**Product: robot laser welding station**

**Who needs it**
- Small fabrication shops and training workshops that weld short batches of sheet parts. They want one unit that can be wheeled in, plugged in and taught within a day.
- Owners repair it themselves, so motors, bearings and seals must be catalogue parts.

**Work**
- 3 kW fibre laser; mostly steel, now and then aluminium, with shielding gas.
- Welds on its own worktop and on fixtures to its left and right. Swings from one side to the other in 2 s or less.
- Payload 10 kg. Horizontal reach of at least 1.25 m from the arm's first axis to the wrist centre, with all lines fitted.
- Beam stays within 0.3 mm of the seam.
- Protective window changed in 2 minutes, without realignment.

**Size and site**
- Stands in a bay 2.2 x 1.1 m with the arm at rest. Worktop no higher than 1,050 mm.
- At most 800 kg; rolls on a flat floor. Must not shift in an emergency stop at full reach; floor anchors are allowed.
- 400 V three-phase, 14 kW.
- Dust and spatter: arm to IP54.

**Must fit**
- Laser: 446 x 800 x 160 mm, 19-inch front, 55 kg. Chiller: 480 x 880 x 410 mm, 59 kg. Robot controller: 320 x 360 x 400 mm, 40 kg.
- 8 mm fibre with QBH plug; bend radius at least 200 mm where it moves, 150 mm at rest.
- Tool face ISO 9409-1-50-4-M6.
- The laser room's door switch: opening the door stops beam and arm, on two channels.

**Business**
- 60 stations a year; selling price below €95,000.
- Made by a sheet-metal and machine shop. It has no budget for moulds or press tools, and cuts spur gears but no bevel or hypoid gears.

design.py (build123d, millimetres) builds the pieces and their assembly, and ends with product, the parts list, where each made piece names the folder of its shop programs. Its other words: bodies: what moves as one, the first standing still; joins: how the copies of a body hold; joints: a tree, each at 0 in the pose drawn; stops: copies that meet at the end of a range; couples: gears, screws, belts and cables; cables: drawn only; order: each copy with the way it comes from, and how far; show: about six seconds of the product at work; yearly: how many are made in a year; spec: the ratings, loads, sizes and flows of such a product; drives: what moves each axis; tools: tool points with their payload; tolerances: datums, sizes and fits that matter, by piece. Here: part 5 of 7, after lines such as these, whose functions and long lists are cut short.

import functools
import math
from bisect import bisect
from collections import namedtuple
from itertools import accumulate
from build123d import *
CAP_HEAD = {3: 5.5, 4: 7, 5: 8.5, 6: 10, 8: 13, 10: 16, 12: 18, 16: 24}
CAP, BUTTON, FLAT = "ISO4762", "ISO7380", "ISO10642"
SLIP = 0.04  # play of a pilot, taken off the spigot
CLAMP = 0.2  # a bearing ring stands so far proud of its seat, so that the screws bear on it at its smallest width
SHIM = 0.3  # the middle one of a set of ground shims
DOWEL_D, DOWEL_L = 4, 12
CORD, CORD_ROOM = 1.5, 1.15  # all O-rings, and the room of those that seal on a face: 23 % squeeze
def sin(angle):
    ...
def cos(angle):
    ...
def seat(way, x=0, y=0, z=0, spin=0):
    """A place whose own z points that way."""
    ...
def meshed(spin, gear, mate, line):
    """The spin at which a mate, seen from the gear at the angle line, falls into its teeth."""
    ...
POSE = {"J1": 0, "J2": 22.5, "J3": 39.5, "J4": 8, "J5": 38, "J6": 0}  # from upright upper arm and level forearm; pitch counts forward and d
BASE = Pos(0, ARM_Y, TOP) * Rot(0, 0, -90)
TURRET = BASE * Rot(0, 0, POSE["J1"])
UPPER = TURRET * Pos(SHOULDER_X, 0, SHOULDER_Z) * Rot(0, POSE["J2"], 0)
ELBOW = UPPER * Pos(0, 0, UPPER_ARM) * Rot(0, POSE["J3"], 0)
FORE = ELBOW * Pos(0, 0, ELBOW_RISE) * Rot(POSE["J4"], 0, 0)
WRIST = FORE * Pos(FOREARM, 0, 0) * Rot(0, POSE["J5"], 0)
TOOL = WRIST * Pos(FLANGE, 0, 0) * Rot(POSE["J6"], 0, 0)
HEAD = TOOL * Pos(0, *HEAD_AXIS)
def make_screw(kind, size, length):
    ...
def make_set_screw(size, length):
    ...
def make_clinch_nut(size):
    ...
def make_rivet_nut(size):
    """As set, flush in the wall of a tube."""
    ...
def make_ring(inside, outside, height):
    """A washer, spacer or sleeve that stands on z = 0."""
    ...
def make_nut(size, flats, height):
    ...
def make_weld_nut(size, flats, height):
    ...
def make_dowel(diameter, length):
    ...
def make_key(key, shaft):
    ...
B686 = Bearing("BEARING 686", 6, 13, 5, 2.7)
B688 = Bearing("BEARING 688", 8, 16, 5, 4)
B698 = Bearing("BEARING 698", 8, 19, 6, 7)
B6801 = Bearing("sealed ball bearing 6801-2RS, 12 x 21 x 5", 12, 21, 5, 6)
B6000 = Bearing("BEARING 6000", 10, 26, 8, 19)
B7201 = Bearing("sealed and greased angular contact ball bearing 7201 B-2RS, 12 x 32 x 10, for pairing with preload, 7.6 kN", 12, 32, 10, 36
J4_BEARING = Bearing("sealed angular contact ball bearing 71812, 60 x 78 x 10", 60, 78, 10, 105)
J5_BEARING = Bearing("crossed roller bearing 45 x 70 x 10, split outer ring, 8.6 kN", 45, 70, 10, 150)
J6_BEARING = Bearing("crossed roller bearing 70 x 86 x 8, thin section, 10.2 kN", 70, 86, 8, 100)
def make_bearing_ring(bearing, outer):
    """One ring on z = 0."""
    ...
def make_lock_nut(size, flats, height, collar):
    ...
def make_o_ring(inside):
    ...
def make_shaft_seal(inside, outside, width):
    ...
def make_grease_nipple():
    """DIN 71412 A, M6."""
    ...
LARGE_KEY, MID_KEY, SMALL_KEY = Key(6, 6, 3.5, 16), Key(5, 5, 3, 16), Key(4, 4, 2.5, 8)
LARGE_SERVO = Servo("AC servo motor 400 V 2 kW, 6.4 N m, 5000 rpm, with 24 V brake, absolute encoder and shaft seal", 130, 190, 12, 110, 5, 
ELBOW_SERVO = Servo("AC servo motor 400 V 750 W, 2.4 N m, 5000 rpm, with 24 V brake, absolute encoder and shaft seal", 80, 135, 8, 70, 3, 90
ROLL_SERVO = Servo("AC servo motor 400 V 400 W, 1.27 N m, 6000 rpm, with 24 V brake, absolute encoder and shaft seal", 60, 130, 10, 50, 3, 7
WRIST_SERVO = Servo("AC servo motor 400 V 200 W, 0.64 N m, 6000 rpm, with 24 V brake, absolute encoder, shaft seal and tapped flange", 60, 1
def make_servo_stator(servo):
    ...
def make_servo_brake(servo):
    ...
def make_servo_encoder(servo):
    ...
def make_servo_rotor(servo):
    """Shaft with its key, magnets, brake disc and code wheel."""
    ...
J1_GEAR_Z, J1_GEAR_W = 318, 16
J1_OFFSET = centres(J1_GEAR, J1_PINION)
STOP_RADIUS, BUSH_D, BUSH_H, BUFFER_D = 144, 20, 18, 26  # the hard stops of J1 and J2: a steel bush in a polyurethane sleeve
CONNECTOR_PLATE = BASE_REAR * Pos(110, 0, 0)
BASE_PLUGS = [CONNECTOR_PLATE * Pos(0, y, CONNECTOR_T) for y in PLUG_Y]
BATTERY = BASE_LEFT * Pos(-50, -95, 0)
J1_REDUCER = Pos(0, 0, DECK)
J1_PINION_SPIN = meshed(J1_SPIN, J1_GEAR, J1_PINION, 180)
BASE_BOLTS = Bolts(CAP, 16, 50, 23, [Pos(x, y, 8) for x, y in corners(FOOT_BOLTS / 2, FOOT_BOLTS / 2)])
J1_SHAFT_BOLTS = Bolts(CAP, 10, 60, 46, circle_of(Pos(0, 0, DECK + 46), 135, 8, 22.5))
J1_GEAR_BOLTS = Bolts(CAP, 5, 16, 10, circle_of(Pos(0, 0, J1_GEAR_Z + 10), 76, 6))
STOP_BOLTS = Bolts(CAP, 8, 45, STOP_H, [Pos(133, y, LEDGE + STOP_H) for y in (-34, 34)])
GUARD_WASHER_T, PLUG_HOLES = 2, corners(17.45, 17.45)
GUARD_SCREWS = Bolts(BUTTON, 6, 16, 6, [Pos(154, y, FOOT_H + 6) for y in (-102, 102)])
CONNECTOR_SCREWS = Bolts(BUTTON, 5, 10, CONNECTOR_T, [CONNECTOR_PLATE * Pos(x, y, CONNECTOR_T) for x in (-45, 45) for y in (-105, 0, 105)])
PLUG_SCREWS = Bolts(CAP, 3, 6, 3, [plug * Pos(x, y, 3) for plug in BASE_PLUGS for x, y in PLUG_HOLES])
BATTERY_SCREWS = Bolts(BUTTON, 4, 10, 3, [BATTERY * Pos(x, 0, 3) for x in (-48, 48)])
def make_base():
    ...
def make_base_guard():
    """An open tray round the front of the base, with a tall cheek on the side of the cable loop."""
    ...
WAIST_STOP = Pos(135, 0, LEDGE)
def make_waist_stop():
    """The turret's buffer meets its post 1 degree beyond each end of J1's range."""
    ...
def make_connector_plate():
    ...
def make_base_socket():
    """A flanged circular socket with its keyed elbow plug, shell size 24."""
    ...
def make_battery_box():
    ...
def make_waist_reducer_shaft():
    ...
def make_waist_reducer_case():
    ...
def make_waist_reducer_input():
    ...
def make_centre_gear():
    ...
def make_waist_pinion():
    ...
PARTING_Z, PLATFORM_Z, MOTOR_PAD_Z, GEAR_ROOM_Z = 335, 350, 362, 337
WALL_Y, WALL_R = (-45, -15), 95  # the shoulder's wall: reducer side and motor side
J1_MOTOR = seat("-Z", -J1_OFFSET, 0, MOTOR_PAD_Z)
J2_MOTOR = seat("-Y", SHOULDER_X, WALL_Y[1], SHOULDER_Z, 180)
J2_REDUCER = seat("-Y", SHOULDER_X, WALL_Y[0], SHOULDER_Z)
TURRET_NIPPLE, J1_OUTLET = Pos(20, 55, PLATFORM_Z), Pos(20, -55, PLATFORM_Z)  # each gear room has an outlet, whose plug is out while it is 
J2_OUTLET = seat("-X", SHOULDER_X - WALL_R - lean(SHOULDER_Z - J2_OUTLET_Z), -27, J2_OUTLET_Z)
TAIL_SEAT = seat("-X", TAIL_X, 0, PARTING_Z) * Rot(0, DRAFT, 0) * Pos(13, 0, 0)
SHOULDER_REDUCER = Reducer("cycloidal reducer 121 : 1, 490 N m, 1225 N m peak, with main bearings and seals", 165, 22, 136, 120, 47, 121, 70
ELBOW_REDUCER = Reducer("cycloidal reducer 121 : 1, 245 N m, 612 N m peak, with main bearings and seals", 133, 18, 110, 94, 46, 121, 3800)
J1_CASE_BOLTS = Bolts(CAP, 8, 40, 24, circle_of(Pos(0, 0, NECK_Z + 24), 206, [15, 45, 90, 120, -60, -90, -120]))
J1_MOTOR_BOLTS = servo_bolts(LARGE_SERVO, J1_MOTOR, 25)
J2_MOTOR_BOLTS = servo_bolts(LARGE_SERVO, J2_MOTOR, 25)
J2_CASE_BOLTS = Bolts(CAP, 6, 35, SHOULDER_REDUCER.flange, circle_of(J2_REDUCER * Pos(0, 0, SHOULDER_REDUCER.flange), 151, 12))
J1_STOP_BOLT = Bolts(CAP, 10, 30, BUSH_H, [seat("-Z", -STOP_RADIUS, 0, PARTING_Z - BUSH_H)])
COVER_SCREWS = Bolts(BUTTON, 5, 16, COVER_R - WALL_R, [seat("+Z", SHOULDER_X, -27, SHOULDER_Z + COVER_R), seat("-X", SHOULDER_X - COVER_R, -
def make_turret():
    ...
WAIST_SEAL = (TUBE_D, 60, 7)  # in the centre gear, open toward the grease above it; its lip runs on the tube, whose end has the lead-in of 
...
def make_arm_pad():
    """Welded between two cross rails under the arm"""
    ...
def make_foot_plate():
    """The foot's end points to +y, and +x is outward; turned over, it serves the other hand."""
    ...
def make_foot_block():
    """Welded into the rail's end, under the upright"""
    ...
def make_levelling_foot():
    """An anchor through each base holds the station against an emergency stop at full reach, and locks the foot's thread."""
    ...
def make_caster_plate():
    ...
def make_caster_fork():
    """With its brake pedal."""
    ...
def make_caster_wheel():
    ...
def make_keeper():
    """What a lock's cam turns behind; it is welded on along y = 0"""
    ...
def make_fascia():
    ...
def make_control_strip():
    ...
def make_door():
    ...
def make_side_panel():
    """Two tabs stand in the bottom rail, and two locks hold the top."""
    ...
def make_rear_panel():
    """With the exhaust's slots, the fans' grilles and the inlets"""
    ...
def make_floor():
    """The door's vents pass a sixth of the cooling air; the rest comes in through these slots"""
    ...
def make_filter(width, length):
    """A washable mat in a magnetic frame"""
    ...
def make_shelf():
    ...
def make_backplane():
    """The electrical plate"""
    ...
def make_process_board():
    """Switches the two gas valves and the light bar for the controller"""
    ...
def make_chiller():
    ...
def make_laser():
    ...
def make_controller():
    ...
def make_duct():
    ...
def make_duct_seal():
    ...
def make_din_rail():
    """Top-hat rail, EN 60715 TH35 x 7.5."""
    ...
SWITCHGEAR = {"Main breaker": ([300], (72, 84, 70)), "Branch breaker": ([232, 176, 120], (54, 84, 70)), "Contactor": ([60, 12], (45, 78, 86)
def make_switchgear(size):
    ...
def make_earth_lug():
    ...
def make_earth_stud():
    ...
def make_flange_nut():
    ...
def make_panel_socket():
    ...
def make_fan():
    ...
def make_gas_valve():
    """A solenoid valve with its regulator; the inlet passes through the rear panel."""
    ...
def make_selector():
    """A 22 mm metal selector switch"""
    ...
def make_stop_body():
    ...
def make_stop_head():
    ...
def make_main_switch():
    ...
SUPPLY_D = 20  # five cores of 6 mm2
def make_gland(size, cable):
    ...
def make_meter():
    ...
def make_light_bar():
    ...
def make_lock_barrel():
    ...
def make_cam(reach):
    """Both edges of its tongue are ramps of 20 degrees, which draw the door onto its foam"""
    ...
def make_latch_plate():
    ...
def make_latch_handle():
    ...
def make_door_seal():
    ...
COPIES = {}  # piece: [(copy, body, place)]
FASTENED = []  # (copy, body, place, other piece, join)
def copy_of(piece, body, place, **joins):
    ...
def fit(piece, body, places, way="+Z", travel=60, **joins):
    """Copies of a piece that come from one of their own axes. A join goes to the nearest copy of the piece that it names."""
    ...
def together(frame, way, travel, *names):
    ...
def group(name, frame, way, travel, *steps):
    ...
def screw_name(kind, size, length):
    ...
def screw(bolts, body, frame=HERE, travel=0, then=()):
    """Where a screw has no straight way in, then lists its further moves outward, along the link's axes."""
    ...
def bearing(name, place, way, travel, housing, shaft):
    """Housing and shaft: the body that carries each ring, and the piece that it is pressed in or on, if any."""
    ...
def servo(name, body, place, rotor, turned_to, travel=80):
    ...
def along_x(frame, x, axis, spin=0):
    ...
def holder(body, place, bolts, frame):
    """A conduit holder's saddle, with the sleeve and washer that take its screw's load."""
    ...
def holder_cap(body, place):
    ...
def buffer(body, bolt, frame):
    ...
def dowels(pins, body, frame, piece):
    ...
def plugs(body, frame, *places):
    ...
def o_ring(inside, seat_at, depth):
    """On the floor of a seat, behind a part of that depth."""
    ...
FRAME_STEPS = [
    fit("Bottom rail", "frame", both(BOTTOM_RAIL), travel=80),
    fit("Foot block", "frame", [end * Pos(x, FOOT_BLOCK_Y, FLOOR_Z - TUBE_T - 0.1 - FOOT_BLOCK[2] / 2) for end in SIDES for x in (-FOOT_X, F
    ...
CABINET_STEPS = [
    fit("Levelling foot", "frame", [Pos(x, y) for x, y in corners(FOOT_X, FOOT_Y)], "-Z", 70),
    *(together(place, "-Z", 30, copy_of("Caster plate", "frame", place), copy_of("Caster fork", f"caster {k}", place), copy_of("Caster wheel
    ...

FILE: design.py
WAIST_STEPS = [
    fit("Base", "frame", BASE, travel=20), screw(BASE_BOLTS, "frame", BASE, 260),
    group("connector plate", BASE * CONNECTOR_PLATE, "+Z", 60,
          fit("Connector plate", "frame", BASE * CONNECTOR_PLATE), fit("Base socket", "frame", [BASE * plug for plug in BASE_PLUGS], travel=40), screw(PLUG_SCREWS, "frame", BASE, 80)),
    screw(CONNECTOR_SCREWS, "frame", BASE),
    fit("Battery box", "frame", BASE * BATTERY, travel=30), screw(BATTERY_SCREWS, "frame", BASE),
    fit("Waist stop", "frame", BASE * WAIST_STOP, travel=40), screw(STOP_BOLTS, "frame", BASE),
    fit("Base guard", "frame", BASE, "+X", 260), fit("Large washer", "frame", [BASE * place * Pos(0, 0, -GUARD_WASHER_T) for place in GUARD_SCREWS.seats], travel=200), screw(GUARD_SCREWS, "frame", BASE),
    together(BASE, "+Z", 90, copy_of("Waist reducer shaft", "frame", BASE * J1_REDUCER), copy_of("Waist reducer case", "turret", TURRET * J1_REDUCER), copy_of("Waist reducer input", "J1 input", TURRET * J1_REDUCER)),
    screw(J1_SHAFT_BOLTS, "frame", BASE, 100),
    fit("Centre gear", "J1 input", TURRET * Pos(0, 0, J1_GEAR_Z), travel=30), screw(J1_GEAR_BOLTS, "J1 input", TURRET),
    fit("Waist seal", "J1 input", TURRET * seat("-Z", 0, 0, J1_GEAR_Z + J1_GEAR_W), "-Z", 20, press="Centre gear"),
    group("turret", TURRET, "+Z", 110,
          fit("Turret", "turret", TURRET), fit("Cable tube", "turret", TURRET * Pos(0, 0, PLATFORM_Z), travel=130, press="Turret"),
          plugs("turret", TURRET, J1_OUTLET), fit("Set screw M8x8", "turret", TURRET * J2_OUTLET, travel=20),
          buffer("turret", J1_STOP_BOLT, TURRET)),
    screw(J1_CASE_BOLTS, "turret", TURRET, 80),
    fit("Cable bush", "turret", TURRET * Pos(0, 0, PLATFORM_Z), travel=30, press="Cable tube"),
    fit("Grease nipple", "turret", TURRET * TURRET_NIPPLE, travel=30),
    group("waist motor", TURRET, "+Z", 70,
          servo("Large servo", "turret", TURRET * J1_MOTOR, "J1 rotor", TURRET * seat("-Z", -J1_OFFSET, 0, MOTOR_PAD_Z, -J1_PINION_SPIN)),
          fit("Waist pinion", "J1 rotor", TURRET * seat("+Z", -J1_OFFSET, 0, J1_GEAR_Z - 1, J1_PINION_SPIN), "-Z", 30, glue="Large servo rotor")),
    screw(J1_MOTOR_BOLTS, "turret", TURRET, 220),
    fit("Tail sleeve", "turret", TURRET * TAIL_SEAT, travel=20), fit("Holder saddle", "tail swivel", TURRET * TAIL_HOLDER),
    fit("Washer M8", "turret", TURRET * TAIL_SEAT * Pos(0, 0, HOLDER_SEAT + TAIL_PLAY)), screw(TAIL_HOLDER_SCREW, "turret", TURRET, 80),
]

SHOULDER_STEPS = [
    together(TURRET * J2_REDUCER, "+Z", 100, copy_of("Shoulder reducer case", "turret", TURRET * J2_REDUCER), copy_of("Shoulder reducer output", "upper arm", UPPER * J2_OUTPUT), copy_of("Shoulder reducer input", "J2 rotor", TURRET * J2_MOTOR * Pos(0, 0, WALL_Y[1] - WALL_Y[0]), glue="Large servo rotor")),
    screw(J2_CASE_BOLTS, "turret", TURRET, 70),
    servo("Large servo", "turret", TURRET * J2_MOTOR, "J2 rotor", TURRET * J2_MOTOR, 200), screw(J2_MOTOR_BOLTS, "turret", TURRET, 220),
    fit("Shoulder cover", "turret", TURRET, "+Y", 260), screw(COVER_SCREWS, "turret", TURRET),
    group("upper arm", UPPER, "-Y", 120,
          fit("Upper arm", "upper arm", UPPER),
          buffer("upper arm", J2_STOP_BOLT, UPPER),
          fit("Arm bracket", "upper arm", UPPER * ARM_BRACKET, travel=20), screw(BRACKET_SCREWS, "upper arm", UPPER),
          fit("Harness clip", "upper arm", [UPPER * place for place in CLIP_SCREWS.seats], travel=20), screw(CLIP_SCREWS, "upper arm", UPPER)),
    screw(J2_OUTPUT_BOLTS, "upper arm", UPPER, 70),
    fit("Swivel sleeve", "swivel", UPPER * ARM_HOLDER * Pos(0, 0, -SWIVEL_L), travel=20),
    holder("swivel", ARM_HOLDER, SWIVEL_SCREW, UPPER),
    fit("Washer M8", "swivel", UPPER * ARM_HOLDER * seat("-Z", 0, 0, -SWIVEL_L), travel=30),
    fit("Lock nut M8", "swivel", UPPER * ARM_HOLDER * seat("-Z", 0, 0, -SWIVEL_L - WASHER_T), travel=30),
]

J4_SHAFTS = {"J4 idler": (J4_IDLER_AXIS, J4_IDLER_SPIN, STAGE_X[0], "Idler pinion"), "J4 output": (J4_OUTPUT_AXIS, J4_OUTPUT_SPIN, STAGE_X[1], "Output pinion")}
ROLL = FORE * ROLL_AXIS

ELBOW_STEPS = [
    group("elbow", ELBOW, "+Y", 60,
          fit("Elbow housing", "elbow", ELBOW), plugs("elbow", ELBOW, J3_OUTLET),
          fit("Stop spacer", "elbow", ELBOW * J3_STOP_BOLT.seats[0] * Pos(0, 0, -J3_SPACER_H), travel=20), screw(J3_STOP_BOLT, "elbow", ELBOW),
          fit("Elbow buffer", "elbow", ELBOW * J3_STOP_BOLT.seats[0], travel=20, press=screw_name(*J3_STOP_BOLT[:3])),
          together(ELBOW * J3_REDUCER, "+Z", 60, copy_of("Elbow reducer case", "elbow", ELBOW * J3_REDUCER), copy_of("Elbow reducer output", "upper arm", UPPER * J3_OUTPUT), copy_of("Elbow reducer input", "J3 rotor", ELBOW * J3_MOTOR * Pos(0, 0, J3_WALL_Y[1] - J3_WALL_Y[0]), glue="Elbow servo rotor")),
          screw(J3_CASE_BOLTS, "elbow", ELBOW, 70),
          servo("Elbow servo", "elbow", ELBOW * J3_MOTOR, "J3 rotor", ELBOW * J3_MOTOR, 170), screw(J3_MOTOR_BOLTS, "elbow", ELBOW, 160),
          fit("Junction", "elbow", ELBOW * JUNCTION, travel=30), screw(JUNCTION_SCREWS, "elbow", ELBOW, 50)),
    screw(J3_OUTPUT_BOLTS, "upper arm", UPPER, 70),
    fit("Grease nipple", "upper arm", [UPPER * place for place in HUB_NIPPLES], travel=50),

    group("roll drive", ELBOW, "+X", 160,
          fit("Gear plate", "elbow", ELBOW, "+X"), dowels(PLATE_DOWELS, "elbow", ELBOW, "Gear plate"),
          fit("Dowel 5x20", "elbow", [along_x(ELBOW, PLATE_FRONT - 10, spot) for spot in CASE_DOWELS], travel=30, press="Gear plate"),
          bearing("Roll bearing", along_x(ELBOW, ELBOW_FRONT, J4_AXIS), "-Z", 30, ("elbow", "Gear plate"), ("forearm", None)),
          *(bearing("Bearing 6000", along_x(ELBOW, PLATE_FRONT - B6000.width, axis), "+Z", 20, ("elbow", "Gear plate"), (body, None)) for body, (axis, *_) in J4_SHAFTS.items()),
          *(group(body, ELBOW, "+X", 80,
                  fit(pinion, body, along_x(ELBOW, 0, axis, spin)),
                  fit("Key 4x4x8 on 12", body, along_x(ELBOW, x + WHEEL_W / 2, axis, spin), "+X", 20),
                  fit("Roll wheel", body, along_x(ELBOW, x, axis, spin), "-Z", 50, press=pinion)) for body, (axis, spin, x, pinion) in J4_SHAFTS.items()),
          group("gear case", ELBOW, "+X", 100,
                fit("Gear case", "elbow", ELBOW, "+X"),
                *(bearing("Bearing 6000", along_x(ELBOW, GEAR_ROOM_FRONT, axis), "-Z", 70, ("elbow", "Gear case"), (body, None)) for body, (axis, *_) in J4_SHAFTS.items()),
                bearing("Roll bearing", along_x(ELBOW, CASE_FRONT - J4_BEARING.width, J4_AXIS), "+Z", 30, ("elbow", "Gear case"), ("forearm", None)),
                fit("Seal ring", "elbow", ELBOW * SEAL_RING_AT, travel=20), screw(RING_SCREWS, "elbow", ELBOW),
                fit("Shaft seal", "elbow", along_x(ELBOW, RING_FRONT - SEAL[2], J4_AXIS), travel=20, press="Seal ring"),
                fit("Roll shaft", "forearm", ROLL, travel=120),
                fit("Key 6x4x20", "forearm", ROLL * Pos(0, 0, J4_KEY_X), [(3, 0, 0), (0, 0, -80)]),
                fit("Roll gear", "forearm", ROLL * Pos(0, 0, STAGE_X[2]), "-Z", 90),
                fit("Roll spacer", "forearm", ROLL * Pos(0, 0, ELBOW_FRONT + J4_BEARING.width), "-Z", 70)),
          fit("Roll nut", "forearm", FORE * seat("-X", ELBOW_FRONT), travel=30)),
    screw(CASE_BOLTS, "elbow", ELBOW, 110), screw(PLATE_BOLTS, "elbow", ELBOW),
    group("roll motor", ELBOW, "-X", 180,
          servo("Roll servo", "elbow", ELBOW * J4_MOTOR, "J4 rotor", along_x(ELBOW, ELBOW_FRONT, J4_MOTOR_AXIS, J4_MOTOR_SPIN)),
          fit("Small gear", "J4 rotor", along_x(ELBOW, STAGE_X[0], J4_MOTOR_AXIS, J4_MOTOR_SPIN), travel=30, glue="Roll servo rotor")),
    screw(J4_MOTOR_BOLTS, "elbow", ELBOW, 160),
    fit("Elbow hatch", "elbow", ELBOW, "-X", 20), screw(ELBOW_HATCH_SCREWS, "elbow", ELBOW),
    fit("Grease nipple", "elbow", ELBOW * CASE_NIPPLE, travel=30), plugs("elbow", ELBOW, J4_OUTLET),
    fit("Harness clip", "elbow", ELBOW * CASE_CLIP_SCREW.seats[0], travel=20), screw(CASE_CLIP_SCREW, "elbow", ELBOW),
    fit("Elbow cap", "elbow", ELBOW, "+Y", 50), screw(CAP_SCREWS, "elbow", ELBOW, 70),
    group("hood", ELBOW, "-X", 70,
          fit("Junction hood", "elbow", ELBOW), fit("Hood gland", "elbow", ELBOW * HOOD_GLAND, travel=30),
          fit("Hood gland nut", "elbow", ELBOW * HOOD_GLAND * seat("-Z", 0, 0, -SHELL), [(0, 0, 12), (13, 0, 43), (-81, 0, 24), (-25, 0, -86)])),
    screw(HOOD_SCREWS, "elbow", ELBOW, 140),
    fit("Holder riser", "elbow", ELBOW * RISER, travel=20), screw(RISER_BOLTS, "elbow", ELBOW, 60),
    holder("elbow", ELBOW_HOLDER, ELBOW_HOLDER_SCREW, ELBOW),
]

J5_AXIS, J6_AXIS = (MOTOR_Y, HYPOID_OFFSET), (MOTOR_Y, -HYPOID_OFFSET)
J5_PINION_AXIS, J6_PINION_AXIS = (PINION_Y, HYPOID_OFFSET), (PINION_Y, -HYPOID_OFFSET)
SPUR_SPIN = meshed(0, MOTOR_GEAR, MOTOR_GEAR, bearing_of(J5_AXIS, J5_PINION_AXIS))
CROSS = WRIST * seat("-Y", spin=CROSS_SPIN)
FLANGE_DRIVE = along_x(WRIST, 0, (J6_SHAFT_Y, 0), J6_PINION_SPIN)
OUTPUT = WRIST * Rot(POSE["J6"], 0, 0) * seat("+X")


def hypoid_pinion(piece, body, axis):
    """Its lock nut preloads the pair of bearings on the bench; the shim before them sets the pinion's mounting distance."""
    rear, front = PINION_BEARING_X
    seal = fit("Pinion seal", "forearm", FORE * seat("-X", PINION_SEAL_X, *axis), travel=110, press="Wrist arm")
    return seal + fit("Pinion shim", "forearm", along_x(FORE, PINION_SHOULDER, axis), "-Z", 110) + group(
        body, FORE, "-X", 160,
        fit(piece, body, along_x(FORE, 0, axis, SPUR_SPIN)),
        bearing("Bearing 7201", along_x(FORE, front, axis), "-Z", 110, ("forearm", "Wrist arm"), (body, piece)),
        fit("Pinion collar", body, along_x(FORE, rear + B7201.width, axis), "-Z", 100),
        fit("Pinion spacer", "forearm", along_x(FORE, rear + B7201.width, axis), "-Z", 100),
        bearing("Bearing 7201", along_x(FORE, rear, axis), "-Z", 50, ("forearm", "Wrist arm"), (body, piece)),
        fit("Pinion nut", body, FORE * seat("-X", rear, *axis), travel=30))


def spur_gear(shaft, body, place, way):
    return fit("Key 4x4x8 on 11", body, place * Pos(0, 0, WHEEL_W / 2), [(3, 0, 0), (0, 0, 30 * way)]) + fit("Small gear", body, place, "+Z" if way > 0 else "-Z", 30, glue=shaft)


WRIST_STEPS = [
    dowels(FOREARM_DOWEL, "forearm", FORE, "Roll shaft"), fit("Forearm", "forearm", FORE, "+X", 20), dowels(WRIST_DOWELS, "forearm", FORE, "Forearm"),
    *(screw(FOREARM_BOLTS._replace(seats=[place]), "forearm", FORE, 30, [(0, -place.position.Y, -place.position.Z), (320, 0, 0)]) for place in FOREARM_BOLTS.seats),
    plugs("forearm", FORE, *BOX_PLUGS, TOP_PLUG),
    group("bend motor", FORE, [(-35, 0, 0), (0, 0, -HYPOID_OFFSET), (0, -100, 0)], 0,
          servo("Wrist servo", "forearm", FORE * J5_MOTOR, "J5 rotor", along_x(FORE, FOREARM_FRONT - FRONT_WALL, J5_AXIS)),
          fit("Small gear", "J5 rotor", along_x(FORE, GEAR_X, J5_AXIS), travel=30, glue="Wrist servo rotor")),
    screw(J5_MOTOR_BOLTS, "forearm", FORE, 40),
    group("flange motor", FORE, [(8, 0, 0), (0, 0, 15), (0, -100, 0)], 0,
          fit("Motor mount", "forearm", FORE, "+X"),
          servo("Wrist servo", "forearm", FORE * J6_MOTOR, "J6 rotor", along_x(FORE, MOUNT_X, J6_AXIS)), screw(J6_MOTOR_BOLTS, "forearm", FORE, 40)),
    screw(MOUNT_BOLTS, "forearm", FORE, 90),
    fit("Coupling", "J6 rotor", along_x(FORE, COUPLING_X, J6_AXIS), [(0, 0, 14), (0, -80, 0)]),
    group("drive shaft", FORE, "+X", 160,
          fit("Drive shaft", "J6 rotor", along_x(FORE, 0, J6_AXIS)), bearing("Bearing 6801", along_x(FORE, DRIVE_JOURNAL, J6_AXIS), "+Z", 30, ("forearm", "Forearm"), ("J6 rotor", "Drive shaft"))),
    fit("Set screw M4x6", "J6 rotor", [along_x(FORE, COUPLING_X, J6_AXIS) * hole for hole in COUPLING_SCREWS], travel=50),
    spur_gear("Drive shaft", "J6 rotor", along_x(FORE, GEAR_X, J6_AXIS), 1),
    group("wrist", FORE, "+X", 40,
          fit("Wrist arm", "forearm", FORE, "+X"), plugs("forearm", FORE, *J5_OIL_PLUGS, *SPUR_PLUGS),
          bearing("Bend bearing", FORE * RETAINER * Pos(0, 0, -J5_BEARING.width), "+Z", 30, ("forearm", None), ("wrist", None)),
          fit("Bearing retainer", "forearm", FORE * RETAINER, travel=30), screw(RETAINER_SCREWS, "forearm", FORE),
          fit("Bend seal", "forearm", FORE * RETAINER * Pos(0, 0, SEAL_LIP_H - J5_SEAL[2]), travel=20, press="Bearing retainer"),
          group("wrist body", WRIST, "+Y", 50,
                fit("Wrist body", "wrist", WRIST), fit("Seal sleeve", "wrist", WRIST * WRIST_AXIS * Pos(0, 0, -BOSS_OUT), travel=30, glue="Wrist body"),
                plugs("wrist", WRIST, *J6_OIL_PLUGS), dowels(RING_DOWELS, "wrist", WRIST, "Wrist body"), dowels(HOUSING_DOWELS, "wrist", WRIST, "Wrist body"),
                fit("Flange seal", "wrist", WRIST * seat("-X", J6_GEAR_X - 1), "-Z", 30, press="Wrist body"),
                *(bearing("Bearing 688", WRIST * seat("-Y", 0, WRIST_IN - k * B688.width, 0), "+Z", 30, ("wrist", "Wrist body"), ("cross shaft", "Cross shaft")) for k in range(2)),
                fit("Mitre collar", "flange pinion", FLANGE_DRIVE * Pos(0, 0, MITRE_BACK), travel=80),
                bearing("Bearing 698", along_x(WRIST, J6_BEARING_X[0], (J6_SHAFT_Y, 0)), "+Z", 70, ("wrist", "Wrist body"), ("flange pinion", None)),
                fit("Flange spacer", "wrist", along_x(WRIST, J6_BEARING_X[0] + B698.width, (J6_SHAFT_Y, 0)), travel=70),
                fit("Set screw M4x12", "wrist", WRIST * SPACER_SCREW * Pos(0, 0, SPACER_SCREW_L + (B698.outside - SLIP) / 2 - SPACER_SCREW.position.Z), travel=50),
                bearing("Bearing 698", along_x(WRIST, J6_BEARING_X[1], (J6_SHAFT_Y, 0)), "+Z", 40, ("wrist", "Wrist body"), ("flange pinion", None)),
                group("cross shaft", WRIST, "+Y", 100,
                      fit("Cross shaft", "cross shaft", CROSS), fit("Mitre gear", "cross shaft", CROSS * Pos(0, 0, -J6_SHAFT_Y), "-Z", 30, glue="Cross shaft"),
                      fit("Mitre shim", "cross shaft", CROSS * Pos(0, 0, MITRE_BACK - J6_SHAFT_Y), travel=50)),
                group("flange mitre", WRIST, "+Y", 60, fit("Mitre gear", "flange pinion", FLANGE_DRIVE, glue="Flange pinion")),
                fit("Flange pinion", "flange pinion", FLANGE_DRIVE, travel=90),
                group("boss cap", WRIST, "+Y", 30,
                      fit("Boss cap", "wrist", WRIST * BOSS_CAP), bearing("Bearing 686", WRIST * WRIST_AXIS * Pos(0, 0, CROSS_START), "+Z", 20, ("wrist", "Boss cap"), ("cross shaft", None))),
                screw(BOSS_CAP_SCREWS, "wrist", WRIST),
                group("flange", WRIST, "+X", 40,
                      fit("Flange housing", "wrist", WRIST, "+X"), fit("Flange shim", "wrist", WRIST * seat("+X", RING_FACE + J6_BEARING.width), "-Z", 30),
                      bearing("Flange bearing", WRIST * seat("+X", RING_FACE), "-Z", 30, ("wrist", "Flange housing"), ("tool", None)),
                      fit("Tool seal", "wrist", WRIST * seat("+X", FLANGE_SEAL_X), travel=20, press="Flange housing"),
                      fit("Flange O-ring", "wrist", WRIST * seat("+X", RING_FACE + CORD_ROOM / 2, spin=90), "-Z", 20),
                      group("tool flange", OUTPUT, "+Z", 40, fit("Tool flange", "tool", OUTPUT), dowels(ADAPTER_DOWEL, "tool", TOOL, "Tool flange")),
                      fit("Flange gear", "tool", OUTPUT, "-Z", 30), screw(FLANGE_SCREWS, "tool", OUTPUT * seat("+X").inverse(), 50)),
                screw(HOUSING_SCREWS, "wrist", WRIST, 40)),
          *(fit(shim, "wrist", WRIST * seat("-Y", 0, J5_INNER, 0), travel=50) for shim in ("Ring shim", "Cross shim")),
          fit("Bend hypoid ring", "wrist", WRIST * WRIST_AXIS, travel=50), screw(J5_RING_SCREWS, "wrist", WRIST, 50),
          hypoid_pinion("Bend hypoid pinion", "J5 pinion", J5_PINION_AXIS), hypoid_pinion("Flange hypoid pinion", "J6 pinion", J6_PINION_AXIS),
          fit("Pinion retainer", "forearm", FORE, "-X", 40), screw(PINION_SCREWS, "forearm", FORE, 50),
          spur_gear("Bend hypoid pinion", "J5 pinion", along_x(FORE, GEAR_X, J5_PINION_AXIS, SPUR_SPIN), -1),
          spur_gear("Flange hypoid pinion", "J6 pinion", along_x(FORE, GEAR_X, J6_PINION_AXIS, SPUR_SPIN), -1),
          fit("Flange hypoid ring", "cross shaft", CROSS, travel=50, glue="Cross shaft"),
          fit("End washer", "cross shaft", CROSS * Pos(0, 0, CROSS_END + CLAMP), travel=20), screw(CROSS_SCREW, "cross shaft", CROSS),
          fit("Wrist cover", "forearm", FORE * WRIST_COVER, travel=20), screw(WRIST_COVER_SCREWS, "forearm", FORE)),
    screw(WRIST_BOLTS, "forearm", FORE),
    fit("Forearm hatch", "forearm", FORE, "-Y", 20), screw(HATCH_SCREWS, "forearm", FORE),
]

HEAD_STEPS = [
    fit("Tool adapter", "tool", TOOL * seat("+X"), travel=20), screw(ADAPTER_SCREWS, "tool", TOOL),
    fit("Dowel 6x12", "tool", TOOL * TOOL_DOWEL, travel=20, press="Tool adapter"),
    fit("Head bracket", "tool", TOOL, "+X", 20), screw(BRACKET_BOLTS, "tool", TOOL, 90), dowels(HEAD_DOWELS, "tool", HEAD, "Head bracket"),
    group("head", HEAD, "+Z", 40,
          fit("Mirror housing", "tool", HEAD),
          plugs("tool", HEAD, WATER_PLUG), fit("Fitting", "tool", [HEAD * port for port in WATER_PORTS], travel=20),
          together(HEAD * FRONT_WOBBLE, "+Z", 60, *(copy_of(f"Front wobble {part}", "tool", HEAD * FRONT_WOBBLE) for part in ("motor", "mirror", "window"))), screw(FRONT_WOBBLE_SCREWS, "tool", HEAD, 50),
          together(HEAD * SIDE_WOBBLE, "+Z", 50, *(copy_of(f"Side wobble {part}", "tool", HEAD * SIDE_WOBBLE) for part in ("motor", "mirror"))), screw(SIDE_WOBBLE_SCREWS, "tool", HEAD),
          group("collimator", HEAD, "-X", 20,
                fit("Collimator", "tool", HEAD), o_ring(26, HEAD * seat("+X", HOUSING_X[0], FIBRE_Y, 0), LENS_H - LENS_PILOT), fit("Collimating lens cell", "tool", HEAD * seat("-X", HOUSING_X[0] + LENS_PILOT, FIBRE_Y, 0), "-Z", 20)),
          screw(COLLIMATOR_SCREWS, "tool", HEAD),
          together(HEAD * FIBRE_SOCKET, "+Z", 30, *(copy_of(f"Fibre {part}", "tool", HEAD * FIBRE_SOCKET) for part in ("socket", "plug"))),
          dowels(COLUMN_DOWELS, "tool", HEAD, "Mirror housing"), fit("Camera column", "tool", HEAD, "-X", 20), plugs("tool", HEAD, *COLUMN_PLUGS),
          group("camera", HEAD, "-X", 20,
                fit("Camera housing", "tool", HEAD), o_ring(20, HEAD * seat("+X", COLUMN_X), CAMERA_H - CAMERA_PILOT), fit("Camera", "tool", HEAD * seat("-X", COLUMN_X + CAMERA_PILOT), "-Z", 40)),
          screw(COLUMN_SCREWS, "tool", HEAD),
          group("focus", HEAD, "+X", 40,
                fit("Focus block", "tool", HEAD), o_ring(26, HEAD * seat("-X", HOUSING_X[1]), LENS_H - LENS_PILOT), fit("Focusing lens cell", "tool", HEAD * seat("+X", HOUSING_X[1] - LENS_PILOT), "-Z", 20),
                o_ring(GLASS_RING, HEAD * seat("+X", GLASS_X), 0)),
          screw(FOCUS_SCREWS, "tool", HEAD, travel=90),
          fit("Air knife", "tool", HEAD, "+X", 20), screw(KNIFE_SCREWS, "tool", HEAD),
          group("drawer", HEAD * DRAWER_RAMP, "+Y", 50, fit("Glass drawer", "tool", HEAD), fit("Cover glass", "tool", HEAD * seat("+X", GLASS_X), "-Z", 20)),
          screw(DRAWER_SCREW, "tool", HEAD),
          fit("Fitting", "tool", [HEAD * port for port in GAS_PORTS], travel=20),
          fit("Nozzle", "tool", HEAD * NOZZLE_AT, travel=35), fit("Gas lens", "tool", HEAD * NOZZLE_AT, travel=20, press="Nozzle"),
          fit("Sensor plate", "tool", HEAD, travel=20), screw(SENSOR_PLATE_SCREWS, "tool", HEAD),
          fit("Seam sensor", "tool", HEAD, "+X", 60), screw(SENSOR_SCREWS, "tool", HEAD)),
    screw(HEAD_BOLTS, "tool", HEAD, 150),
    fit("Stem", "tool", HEAD * STEM_AT, travel=30, glue="Camera housing"), fit("Spring pin", "tool", HEAD * STEM_PIN, travel=50, press="Camera housing, Stem"),
    fit("Clamp arm", "tool", HEAD, travel=30), fit("Stem cap", "tool", HEAD, "-Z", 20), screw(STEM_CAP_SCREWS, "tool", HEAD),
    fit("Conduit end", "tool", HEAD * END_AT, "-X", 60),
    fit("Ring cap", "tool", HEAD, travel=50), screw(RING_CAP_SCREWS, "tool", HEAD),
    fit("Fibre branch", "tool", HEAD * BRANCH_AT, travel=40), fit("Set screw M6x8", "tool", [HEAD * END_AT * hole * Pos(0, 0, -0.5) for hole in END_SCREWS], travel=20),
    fit("Fibre guard", "tool", HEAD * FIBRE_GUARD, "-Z", 20, press="Fibre branch"), fit("Fitting M5", "tool", [HEAD * FIBRE_SOCKET * port for port in PLUG_PORTS], travel=10),
    fit("Conduit guide", "frame", GUIDE, [(0, -20 * cos(GUIDE_SLOPE), -20 * sin(GUIDE_SLOPE))]),
    fit("Large washer", "frame", [place * Pos(0, 0, -GUARD_WASHER_T) for place in GUIDE_SCREWS.seats], travel=20), screw(GUIDE_SCREWS, "frame"),
    holder_cap("tail swivel", TURRET * TAIL_HOLDER), holder_cap("swivel", UPPER * ARM_HOLDER), holder_cap("elbow", ELBOW * ELBOW_HOLDER),
]

ORDER = sum(FRAME_STEPS + CABINET_STEPS + WAIST_STEPS + SHOULDER_STEPS + ELBOW_STEPS + WRIST_STEPS + HEAD_STEPS, [])


def nearest(piece, body, place):
    return min((copy for copy in COPIES[piece] if copy[1] == body), key=lambda copy: (copy[2].position - place.position).length)[0]


CROSS_MEMBERS = {"Bottom rail": ["Floor rail-1", "Floor rail-2", "Floor rail-3", "Rear rail-1"], "Top rail": ["Cross rail-1", "Cross rail-2", "Cross rail-3", "Rear rail-2"]}
JOINS = [[name, nearest(other, body, place), kind] for name, body, place, other, kind in FASTENED]
JOINS += [[member, f"{rail}-{k}", "weld"] for rail, members in CROSS_MEMBERS.items() for member in members for k in (1, 2)]
JOINS += [["Arm pad-1", rail, "weld"] for rail in ("Cross rail-3", "Rear rail-2")]
JOINS += [["Fascia-1", f"Corner post-{k}", "weld"] for k in (1, 3)]

BODIES = {"frame": []}
for copies in COPIES.values():
    for copy_name, body_name, _ in copies:
        BODIES.setdefault(body_name, []).append(copy_name)


def at(piece, shape):
    return [place * shape for _, _, place in COPIES[piece]]


if __name__ == "__main__":
    assembly = Compound(children=[
        *at("Bottom rail", make_bottom_rail()),  # Bottom rail
        *at("Top rail", make_top_rail()),  # Top rail
        *at("Floor rail", make_floor_rail()),  # Floor rail
        *at("Rear rail", make_rear_rail()),  # Rear rail
        *at("Cross rail", make_cross_rail()),  # Cross rail
        *at("Upright", make_upright()),  # Upright
        *at("Mid upright", make_mid_upright()),  # Mid upright
        *at("Shelf rail", make_shelf_rail()),  # Shelf rail
        *at("Sill", make_sill()),  # Sill
        *at("Arm pad", make_arm_pad()),  # Arm pad
        *at("Keeper", make_keeper()),  # Keeper
        *at("Foot plate", make_foot_plate()),  # Foot plate
        *at("Foot block", make_foot_block()),  # Foot block
        *at("Corner post", make_corner_post()),  # Corner post
        *at("Fascia", make_fascia()),  # Fascia
        *at("Control strip", make_control_strip()),  # Control strip
        *at("Door", make_door()),  # Door
        *at("Side panel", make_side_panel()),  # Side panel
        *at("Rear panel", make_rear_panel()),  # Rear panel
        *at("Floor", make_floor()),  # Floor
        *at("Shelf", make_shelf()),  # Shelf
        *at("Backplane", make_backplane()),  # Backplane
        *at("Table top", make_table_top()),  # Table top

        *at("Conduit guide", make_conduit_guide()),  # Conduit guide
        *at("Process board", make_process_board()),  # Process board
        *at("Base", make_base()),  # Base
        *at("Base guard", make_base_guard()),  # Base guard
        *at("Waist stop", make_waist_stop()),  # Waist stop
        *at("Connector plate", make_connector_plate()),  # Connector plate
        *at("Centre gear", make_centre_gear()),  # Centre gear
        *at("Waist pinion", make_waist_pinion()),  # Waist pinion
        *at("Turret", make_turret()),  # Turret
        *at("Cable tube", make_cable_tube()),  # Cable tube
        *at("Stop bush", make_stop_bush()),  # Stop bush
        *at("Shoulder cover", make_shoulder_cover()),  # Shoulder cover
        *at("Upper arm", make_upper_arm()),  # Upper arm
        *at("Arm bracket", make_arm_bracket()),  # Arm bracket
        *at("Elbow housing", make_elbow_housing()),  # Elbow housing
        *at("Elbow hatch", make_elbow_hatch()),  # Elbow hatch
        *at("Gear plate", make_gear_plate()),  # Gear plate
        *at("Gear case", make_gear_case()),  # Gear case
        *at("Seal ring", make_seal_ring()),  # Seal ring
        *at("Roll shaft", make_roll_shaft()),  # Roll shaft
        *at("Roll gear", make_roll_gear()),  # Roll gear
        *at("Output pinion", make_output_pinion()),  # Output pinion
        *at("Idler pinion", make_idler_pinion()),  # Idler pinion
        *at("Roll wheel", make_roll_wheel()),  # Roll wheel
        *at("Small gear", make_small_gear()),  # Small gear
        *at("Flange pinion", make_flange_pinion()),  # Flange pinion
        *at("Flange gear", make_flange_gear()),  # Flange gear
        *at("Roll spacer", make_roll_spacer()),  # Roll spacer
        *at("Cross shaft", make_cross_shaft()),  # Cross shaft
        *at("Drive shaft", make_drive_shaft()),  # Drive shaft
        *at("Elbow cap", make_elbow_cap()),  # Elbow cap
        *at("Junction hood", make_junction_hood()),  # Junction hood
        *at("Holder riser", make_holder_riser()),  # Holder riser
        *at("Holder saddle", make_holder_saddle()),  # Holder saddle
        *at("Holder cap", make_holder_cap()),  # Holder cap
        *at("Forearm", make_forearm()),  # Forearm
        *at("Forearm hatch", make_forearm_hatch()),  # Forearm hatch
        *at("Motor mount", make_motor_mount()),  # Motor mount
        *at("Wrist arm", make_wrist_arm()),  # Wrist arm
        *at("Wrist body", make_wrist_body()),  # Wrist body
        *at("Flange housing", make_flange_housing()),  # Flange housing
        *at("Head bracket", make_head_bracket()),  # Head bracket
        *at("Bearing retainer", make_bearing_retainer()),  # Bearing retainer
        *at("Wrist cover", make_wrist_cover()),  # Wrist cover
        *at("Boss cap", make_boss_cap()),  # Boss cap
        *at("Seal sleeve", make_seal_sleeve()),  # Seal sleeve
        *at("Pinion retainer", make_pinion_retainer()),  # Pinion retainer
        *at("Pinion spacer", make_pinion_spacer()),  # Pinion spacer
        *at("Flange spacer", make_flange_spacer()),  # Flange spacer
        *at("Tool flange", make_tool_flange()),  # Tool flange
        *at("Tool adapter", make_tool_adapter()),  # Tool adapter
        *at("Mirror housing", make_mirror_housing()),  # Mirror housing
        *at("Collimator", make_collimator()),  # Collimator
        *at("Camera column", make_camera_column()),  # Camera column
        *at("Focus block", make_focus_block()),  # Focus block
        *at("Sensor plate", make_sensor_plate()),  # Sensor plate
        *at("Clamp arm", make_clamp_arm()),  # Clamp arm
        *at("Stem cap", make_stem_cap()),  # Stem cap
        *at("Ring cap", make_ring_cap()),  # Ring cap
        *at("Conduit end", make_conduit_end()),  # Conduit end
        *at("Fibre branch", make_fibre_branch()),  # Fibre branch
        *at("Camera housing", make_camera_housing()),  # Camera housing
        *at("Air knife", make_air_knife()),  # Air knife
        *at("Nozzle", make_nozzle()),  # Nozzle
        *at("Glass drawer", make_glass_drawer()),  # Glass drawer
        *at("Stem", make_stem()),  # Stem
        *at("Levelling foot", make_levelling_foot()),  # Levelling foot
        *at("Caster plate", make_caster_plate()),  # Caster plate
        *at("Caster fork", make_caster_fork()),  # Caster fork
        *at("Caster wheel", make_caster_wheel()),  # Caster wheel
        *at("Chiller", make_chiller()),  # Chiller
        *at("Laser", make_laser()),  # Laser
        *at("Controller", make_controller()),  # Controller
        *at("Duct", make_duct()),  # Duct
        *at("Duct seal", make_duct_seal()),  # Duct seal
        *at("Floor filter", make_filter(88, FILTER_L)),  # Floor filter
        *at("Rear filter", make_filter(326, FILTER_L)),  # Rear filter
        *at("Door filter", make_filter(556, 170)),  # Door filter
        *at("Conduit bush", make_gland(CONDUIT_THREAD, CONDUIT_D)),  # Conduit bush
        *at("Conduit bend", make_conduit_bend()),  # Conduit bend
        *at("Power grommet", make_table_bush(TRUNK_D[0], TABLE_HOLE + 0.6)),  # Power grommet
        *at("Table grommet", make_table_bush(TRUNK_D[1], TABLE_HOLE + 0.6)),  # Table grommet
        *at("Rivet nut M6", make_rivet_nut(6)),  # Rivet nut M6
        *at("Rivet nut M8", make_rivet_nut(8)),  # Rivet nut M8
        *at("Earth stud", make_earth_stud()),  # Earth stud
        *at("Flange nut", make_flange_nut()),  # Flange nut
        *at("Panel socket", make_panel_socket()),  # Panel socket
        *at("DIN rail", make_din_rail()),  # DIN rail
        *at("Main breaker", make_switchgear(SWITCHGEAR["Main breaker"][1])),  # Main breaker
        *at("Control breaker", make_switchgear(SWITCHGEAR["Control breaker"][1])),  # Control breaker
        *at("Branch breaker", make_switchgear(SWITCHGEAR["Branch breaker"][1])),  # Branch breaker
        *at("Contactor", make_switchgear(SWITCHGEAR["Contactor"][1])),  # Contactor
        *at("Safety relay", make_switchgear(SWITCHGEAR["Safety relay"][1])),  # Safety relay
        *at("Power supply", make_switchgear(SWITCHGEAR["Power supply"][1])),  # Power supply
        *at("Terminal block", make_switchgear(SWITCHGEAR["Terminal block"][1])),  # Terminal block
        *at("Earth lug", make_earth_lug()),  # Earth lug
        *at("Standoff", make_ring(3, STANDOFF_D, STANDOFF_H)),  # Standoff
        *at("Selector", make_selector()),  # Selector
        *at("Stop button body", make_stop_body()),  # Stop button body
        *at("Stop button head", make_stop_head()),  # Stop button head
        *at("Switch nut", make_nut(22, 27, 4)),  # Switch nut
        *at("Meter", make_meter()),  # Meter
        *at("Light bar", make_light_bar()),  # Light bar
        *at("Door seal", make_door_seal()),  # Door seal
        *at("Pivot washer", make_ring(6.2, 12, 2)),  # Pivot washer
        *at("Pivot screw", make_shoulder_screw(5, 6, PIVOT_GRIP, PIVOTS.length)),  # Pivot screw
        *at("Latch plate", make_latch_plate()),  # Latch plate
        *at("Latch handle", make_latch_handle()),  # Latch handle
        *at("Latch cam", make_cam(50)),  # Latch cam
        *at("Lock cam", make_cam(60)),  # Lock cam
        *at("Lock barrel", make_lock_barrel()),  # Lock barrel
        *at("Lock nut", make_nut(19, 24, 4)),  # Lock nut
        *at("Fan", make_fan()),  # Fan
        *at("Gas valve", make_gas_valve()),  # Gas valve
        *at("Main switch", make_main_switch()),  # Main switch
        *at("Gland", make_gland(32, SUPPLY_D)),  # Gland
        *at("Gland nut", make_nut(32, 41, 6)),  # Gland nut
        *at("Hood gland", make_gland(GLAND_THREAD, HARNESS_D - 2)),  # Hood gland
        *at("Hood gland nut", make_nut(GLAND_THREAD, 30, 6)),  # Hood gland nut
        *at("Base socket", make_base_socket()),  # Base socket
        *at("Battery box", make_battery_box()),  # Battery box
        *at("Buffer sleeve", make_ring(BUSH_D - 0.5, BUFFER_D, BUSH_H)),  # Buffer sleeve
        *at("Elbow buffer", make_ring(CAP_HEAD[12] - 0.5, J3_BUFFER_D, 12)),  # Elbow buffer
        *at("Stop spacer", make_ring(13, 20, J3_SPACER_H)),  # Stop spacer
        *at("Cable bush", make_cable_bush()),  # Cable bush
        *at("Waist seal", make_shaft_seal(*WAIST_SEAL)),  # Waist seal
        *at("Grease nipple", make_grease_nipple()),  # Grease nipple
        *at("Waist reducer shaft", make_waist_reducer_shaft()),  # Waist reducer shaft
        *at("Waist reducer case", make_waist_reducer_case()),  # Waist reducer case
        *at("Waist reducer input", make_waist_reducer_input()),  # Waist reducer input
        *at("Shoulder reducer case", make_reducer_case(SHOULDER_REDUCER, J2_REDUCER, J2_CASE_BOLTS)),  # Shoulder reducer case
        *at("Shoulder reducer output", make_reducer_output(SHOULDER_REDUCER, LARGE_SERVO, J2_OUTPUT, J2_OUTPUT_BOLTS)),  # Shoulder reducer output
        *at("Shoulder reducer input", make_reducer_input(SHOULDER_REDUCER, LARGE_SERVO, WALL_Y[0] - WALL_Y[1])),  # Shoulder reducer input
        *at("Elbow reducer case", make_reducer_case(ELBOW_REDUCER, J3_REDUCER, J3_CASE_BOLTS)),  # Elbow reducer case
        *at("Elbow reducer output", make_reducer_output(ELBOW_REDUCER, ELBOW_SERVO, J3_OUTPUT, J3_OUTPUT_BOLTS)),  # Elbow reducer output
        *at("Elbow reducer input", make_reducer_input(ELBOW_REDUCER, ELBOW_SERVO, J3_WALL_Y[0] - J3_WALL_Y[1])),  # Elbow reducer input
        *at("Harness clip", make_harness_clip()),  # Harness clip
        *at("Swivel sleeve", make_ring(8.4, SWIVEL_D, SWIVEL_L)),  # Swivel sleeve
        *at("Washer M8", make_ring(8.4, 16, WASHER_T)),  # Washer M8
        *at("Lock nut M8", make_lock_nut(8, 13, 6.8, 2.4)),  # Lock nut M8
        *at("Weld nut M5", make_weld_nut(5, 9, 4.2)),  # Weld nut M5
        *at("Tapping screw", make_tapping_screw()),  # Tapping screw
        *at("Junction", make_junction()),  # Junction
        *at("Dowel 4x12", make_dowel(DOWEL_D, DOWEL_L)),  # Dowel 4x12
        *at("Dowel 5x20", make_dowel(5, 20)),  # Dowel 5x20
        *at("Dowel 6x12", make_dowel(6, 12)),  # Dowel 6x12
        *at("Key 4x4x8 on 12", make_key(SMALL_KEY, WHEEL_BORE)),  # Key 4x4x8 on 12
        *at("Key 4x4x8 on 11", make_key(SMALL_KEY, WRIST_SERVO.shaft)),  # Key 4x4x8 on 11
        *at("Key 6x4x20", make_key(J4_KEY, J4_BEARING.bore)),  # Key 6x4x20
        *at("Shaft seal", make_shaft_seal(*SEAL)),  # Shaft seal
        *at("Bend seal", make_shaft_seal(*J5_SEAL)),  # Bend seal
        *at("Flange seal", make_shaft_seal(*J6_SEAL)),  # Flange seal
        *at("Tool seal", make_shaft_seal(*TOOL_SEAL)),  # Tool seal
        *at("Pinion seal", make_shaft_seal(*PINION_SEAL)),  # Pinion seal
        *at("Roll nut", make_roll_nut()),  # Roll nut
        *at("Set screw M6x6", make_set_screw(6, 6)),  # Set screw M6x6
        *at("Set screw M6x8", make_set_screw(6, END_SCREW_L)),  # Set screw M6x8
        *at("Set screw M8x8", make_set_screw(8, 8)),  # Set screw M8x8
        *at("Clinch nut M6", make_clinch_nut(6)),  # Clinch nut M6
        *at("Clinch nut M4", make_clinch_nut(4)),  # Clinch nut M4
        *at("Holder sleeve", make_ring(8.4, SWIVEL_D, HOLDER_SEAT)),  # Holder sleeve
        *at("Tail sleeve", make_ring(8.4, SWIVEL_D, HOLDER_SEAT + TAIL_PLAY)),  # Tail sleeve
        *at("Coupling", make_coupling()),  # Coupling
        *at("Set screw M4x12", make_set_screw(4, SPACER_SCREW_L)),  # Set screw M4x12
        *at("Set screw M4x6", make_set_screw(4, 6)),  # Set screw M4x6
        *at("Mitre gear", make_mitre_gear()),  # Mitre gear
        *at("Flange O-ring", make_housing_o_ring()),  # Flange O-ring
        *at("O-ring 26", make_o_ring(26)),  # O-ring 26
        *at("O-ring 20", make_o_ring(20)),  # O-ring 20
        *at("O-ring 18", make_o_ring(GLASS_RING)),  # O-ring 18
        *at("Pinion collar", make_ring(B7201.bore + 0.1, 17, PINION_SPACER_L)),  # Pinion collar
        *at("Pinion nut", make_pinion_nut()),  # Pinion nut
        *at("Pinion shim", make_ring(26, B7201.outside - 0.2, SHIM)),  # Pinion shim
        *at("Ring shim", make_ring(J5_BEARING.bore + 0.1, 52, SHIM)),  # Ring shim
        *at("Flange shim", make_ring(J6_BEARING.outside - 6, J6_BEARING.outside - 0.2, SHIM)),  # Flange shim
        *at("Cross shim", make_ring(13.5, B688.outside - 0.1, SHIM)),  # Cross shim
        *at("Mitre shim", make_ring(SHAFT_D + 0.1, 10.5, SHIM)),  # Mitre shim
        *at("End washer", make_ring(4.3, 12, END_WASHER_T)),  # End washer
        *at("Mitre collar", make_ring(SHAFT_D + 0.1, 11, J6_BEARING_X[0] - MITRE_BACK)),  # Mitre collar
        *at("Bend hypoid ring", make_j5_ring()),  # Bend hypoid ring
        *at("Bend hypoid pinion", make_hypoid_pinion(31, 22)),  # Bend hypoid pinion
        *at("Flange hypoid ring", make_j6_ring()),  # Flange hypoid ring
        *at("Flange hypoid pinion", make_hypoid_pinion(19, 6)),  # Flange hypoid pinion
        *at("Large washer", make_ring(6.6, 22, GUARD_WASHER_T)),  # Large washer
        *at("Fitting", make_fitting(6)),  # Fitting
        *at("Fitting M5", make_fitting(5)),  # Fitting M5
        *at("Front wobble motor", make_front_wobble()),  # Front wobble motor
        *at("Front wobble mirror", make_front_mirror()),  # Front wobble mirror
        *at("Front wobble window", make_wobble_window()),  # Front wobble window
        *at("Side wobble motor", make_side_wobble()),  # Side wobble motor
        *at("Side wobble mirror", make_side_mirror()),  # Side wobble mirror
        *at("Collimating lens cell", make_lens_cell(COLLIMATING_LENGTH)),  # Collimating lens cell
        *at("Focusing lens cell", make_lens_cell(FOCAL_LENGTH)),  # Focusing lens cell
        *at("Gas lens", make_gas_lens()),  # Gas lens
        *at("Fibre guard", make_fibre_guard()),  # Fibre guard
        *at("Spring pin", make_spring_pin()),  # Spring pin
        *at("Cover glass", make_cover_glass()),  # Cover glass
        *at("Fibre socket", make_fibre_socket()),  # Fibre socket
        *at("Fibre plug", make_fibre_plug()),  # Fibre plug
        *at("Camera", make_camera()),  # Camera
        *at("Seam sensor", make_seam_sensor()),  # Seam sensor
        *at("Large servo stator", make_servo_stator(LARGE_SERVO)),  # Large servo stator
        *at("Large servo brake", make_servo_brake(LARGE_SERVO)),  # Large servo brake
        *at("Large servo encoder", make_servo_encoder(LARGE_SERVO)),  # Large servo encoder
        *at("Large servo rotor", make_servo_rotor(LARGE_SERVO)),  # Large servo rotor
        *at("Elbow servo stator", make_servo_stator(ELBOW_SERVO)),  # Elbow servo stator
        *at("Elbow servo brake", make_servo_brake(ELBOW_SERVO)),  # Elbow servo brake
        *at("Elbow servo encoder", make_servo_encoder(ELBOW_SERVO)),  # Elbow servo encoder
        *at("Elbow servo rotor", make_servo_rotor(ELBOW_SERVO)),  # Elbow servo rotor
        *at("Roll servo stator", make_servo_stator(ROLL_SERVO)),  # Roll servo stator
        *at("Roll servo brake", make_servo_brake(ROLL_SERVO)),  # Roll servo brake
        *at("Roll servo encoder", make_servo_encoder(ROLL_SERVO)),  # Roll servo encoder
        *at("Roll servo rotor", make_servo_rotor(ROLL_SERVO)),  # Roll servo rotor
        *at("Wrist servo stator", make_servo_stator(WRIST_SERVO)),  # Wrist servo stator
        *at("Wrist servo brake", make_servo_brake(WRIST_SERVO)),  # Wrist servo brake
        *at("Wrist servo encoder", make_servo_encoder(WRIST_SERVO)),  # Wrist servo encoder
        *at("Wrist servo rotor", make_servo_rotor(WRIST_SERVO)),  # Wrist servo rotor
        *at("Bearing 686 outer", make_bearing_ring(B686, True)),  # Bearing 686 outer
        *at("Bearing 686 inner", make_bearing_ring(B686, False)),  # Bearing 686 inner
        *at("Bearing 688 outer", make_bearing_ring(B688, True)),  # Bearing 688 outer
        *at("Bearing 688 inner", make_bearing_ring(B688, False)),  # Bearing 688 inner
        *at("Bearing 698 outer", make_bearing_ring(B698, True)),  # Bearing 698 outer
        *at("Bearing 698 inner", make_bearing_ring(B698, False)),  # Bearing 698 inner
        *at("Bearing 6801 outer", make_bearing_ring(B6801, True)),  # Bearing 6801 outer
        *at("Bearing 6801 inner", make_bearing_ring(B6801, False)),  # Bearing 6801 inner
        *at("Bearing 6000 outer", make_bearing_ring(B6000, True)),  # Bearing 6000 outer
        *at("Bearing 6000 inner", make_bearing_ring(B6000, False)),  # Bearing 6000 inner
        *at("Bearing 7201 outer", make_bearing_ring(B7201, True)),  # Bearing 7201 outer
        *at("Bearing 7201 inner", make_bearing_ring(B7201, False)),  # Bearing 7201 inner
        *at("Roll bearing outer", make_bearing_ring(J4_BEARING, True)),  # Roll bearing outer
        *at("Roll bearing inner", make_bearing_ring(J4_BEARING, False)),  # Roll bearing inner
        *at("Bend bearing outer", make_bearing_ring(J5_BEARING, True)),  # Bend bearing outer
        *at("Bend bearing inner", make_bearing_ring(J5_BEARING, False)),  # Bend bearing inner
        *at("Flange bearing outer", make_bearing_ring(J6_BEARING, True)),  # Flange bearing outer
        *at("Flange bearing inner", make_bearing_ring(J6_BEARING, False)),  # Flange bearing inner
        *at("Flat screw M3x8", make_screw(FLAT, 3, 8)),  # Flat screw M3x8
        *at("Flat screw M4x16", make_screw(FLAT, 4, 16)),  # Flat screw M4x16
        *at("Flat screw M6x16", make_screw(FLAT, 6, 16)),  # Flat screw M6x16
        *at("Flat screw M8x30", make_screw(FLAT, 8, 30)),  # Flat screw M8x30
        *at("Screw M3x6", make_screw(CAP, 3, 6)),  # Screw M3x6
        *at("Screw M3x10", make_screw(CAP, 3, 10)),  # Screw M3x10
        *at("Screw M4x10", make_screw(CAP, 4, 10)),  # Screw M4x10
        *at("Screw M4x12", make_screw(CAP, 4, 12)),  # Screw M4x12
        *at("Screw M4x14", make_screw(CAP, 4, 14)),  # Screw M4x14
        *at("Screw M4x16", make_screw(CAP, 4, 16)),  # Screw M4x16
        *at("Screw M4x20", make_screw(CAP, 4, 20)),  # Screw M4x20
        *at("Screw M4x25", make_screw(CAP, 4, 25)),  # Screw M4x25
        *at("Screw M4x50", make_screw(CAP, 4, 50)),  # Screw M4x50
        *at("Screw M4x70", make_screw(CAP, 4, 70)),  # Screw M4x70
        *at("Screw M5x12", make_screw(CAP, 5, 12)),  # Screw M5x12
        *at("Screw M5x16", make_screw(CAP, 5, 16)),  # Screw M5x16
        *at("Screw M5x20", make_screw(CAP, 5, 20)),  # Screw M5x20
        *at("Screw M5x22", make_screw(CAP, 5, 22)),  # Screw M5x22
        *at("Screw M5x25", make_screw(CAP, 5, 25)),  # Screw M5x25
        *at("Screw M5x30", make_screw(CAP, 5, 30)),  # Screw M5x30
        *at("Screw M5x70", make_screw(CAP, 5, 70)),  # Screw M5x70
        *at("Screw M6x10", make_screw(CAP, 6, 10)),  # Screw M6x10
        *at("Screw M6x12", make_screw(CAP, 6, 12)),  # Screw M6x12
        *at("Screw M6x20", make_screw(CAP, 6, 20)),  # Screw M6x20
        *at("Screw M6x25", make_screw(CAP, 6, 25)),  # Screw M6x25
        *at("Screw M6x35", make_screw(CAP, 6, 35)),  # Screw M6x35
        *at("Screw M6x130", make_screw(CAP, 6, 130)),  # Screw M6x130
        *at("Screw M8x12", make_screw(CAP, 8, 12)),  # Screw M8x12
        *at("Screw M8x20", make_screw(CAP, 8, 20)),  # Screw M8x20
        *at("Screw M8x25", make_screw(CAP, 8, 25)),  # Screw M8x25
        *at("Screw M8x30", make_screw(CAP, 8, 30)),  # Screw M8x30
        *at("Screw M8x40", make_screw(CAP, 8, 40)),  # Screw M8x40
        *at("Screw M8x45", make_screw(CAP, 8, 45)),  # Screw M8x45
        *at("Screw M10x30", make_screw(CAP, 10, 30)),  # Screw M10x30
        *at("Screw M10x35", make_screw(CAP, 10, 35)),  # Screw M10x35
        *at("Screw M10x60", make_screw(CAP, 10, 60)),  # Screw M10x60
        *at("Screw M12x20", make_screw(CAP, 12, 20)),  # Screw M12x20
        *at("Screw M16x50", make_screw(CAP, 16, 50)),  # Screw M16x50
        *at("Button screw M3x8", make_screw(BUTTON, 3, 8)),  # Button screw M3x8
        *at("Button screw M4x5", make_screw(BUTTON, 4, 5)),  # Button screw M4x5
        *at("Button screw M4x8", make_screw(BUTTON, 4, 8)),  # Button screw M4x8
        *at("Button screw M4x10", make_screw(BUTTON, 4, 10)),  # Button screw M4x10
        *at("Button screw M4x12", make_screw(BUTTON, 4, 12)),  # Button screw M4x12
        *at("Button screw M4x14", make_screw(BUTTON, 4, 14)),  # Button screw M4x14
        *at("Button screw M5x10", make_screw(BUTTON, 5, 10)),  # Button screw M5x10
        *at("Button screw M5x16", make_screw(BUTTON, 5, 16)),  # Button screw M5x16
        *at("Button screw M6x12", make_screw(BUTTON, 6, 12)),  # Button screw M6x12
        *at("Button screw M6x16", make_screw(BUTTON, 6, 16)),  # Button screw M6x16
    ])

# ---------------------------------------------------------------- the product

STEEL, SHEET, GALVANISED, SHAFT_STEEL, GEAR_STEEL = "mild steel S235", "steel DC01", "galvanised steel DX51D", "steel C45", "case-hardening steel 16MnCr5"
ALUMINIUM, AL_SHEET, CAST_AL = "aluminium 6061-T6", "aluminium 5052-H32", "aluminium A356"  # A356-T6: solution-treated, quenched and aged to 75 HB or more before machining
YELLOW, BLACK, DARK_GREY, GREY, LIGHT_GREY, WHITE = (f"{colour} paint" for colour in ("#f2d91f", "#2c2c2e", "#555557", "#858587", "#e6e6e6", "#f8f8f8"))
YELLOW_PLASTIC, BLACK_PLASTIC, GREY_PLASTIC = "#f2d91f plastic", "#2c2c2e plastic", "#c8c8c8 plastic"
BRIGHT, BLACKENED, ZINC, BRIGHT_AL = "steel", "blackened steel", "zinc steel", "aluminium"


def made(name, material, finish, **words):
    return {"folder": name.lower().replace(" ", "_"), "material": material, "finish": finish, **words}
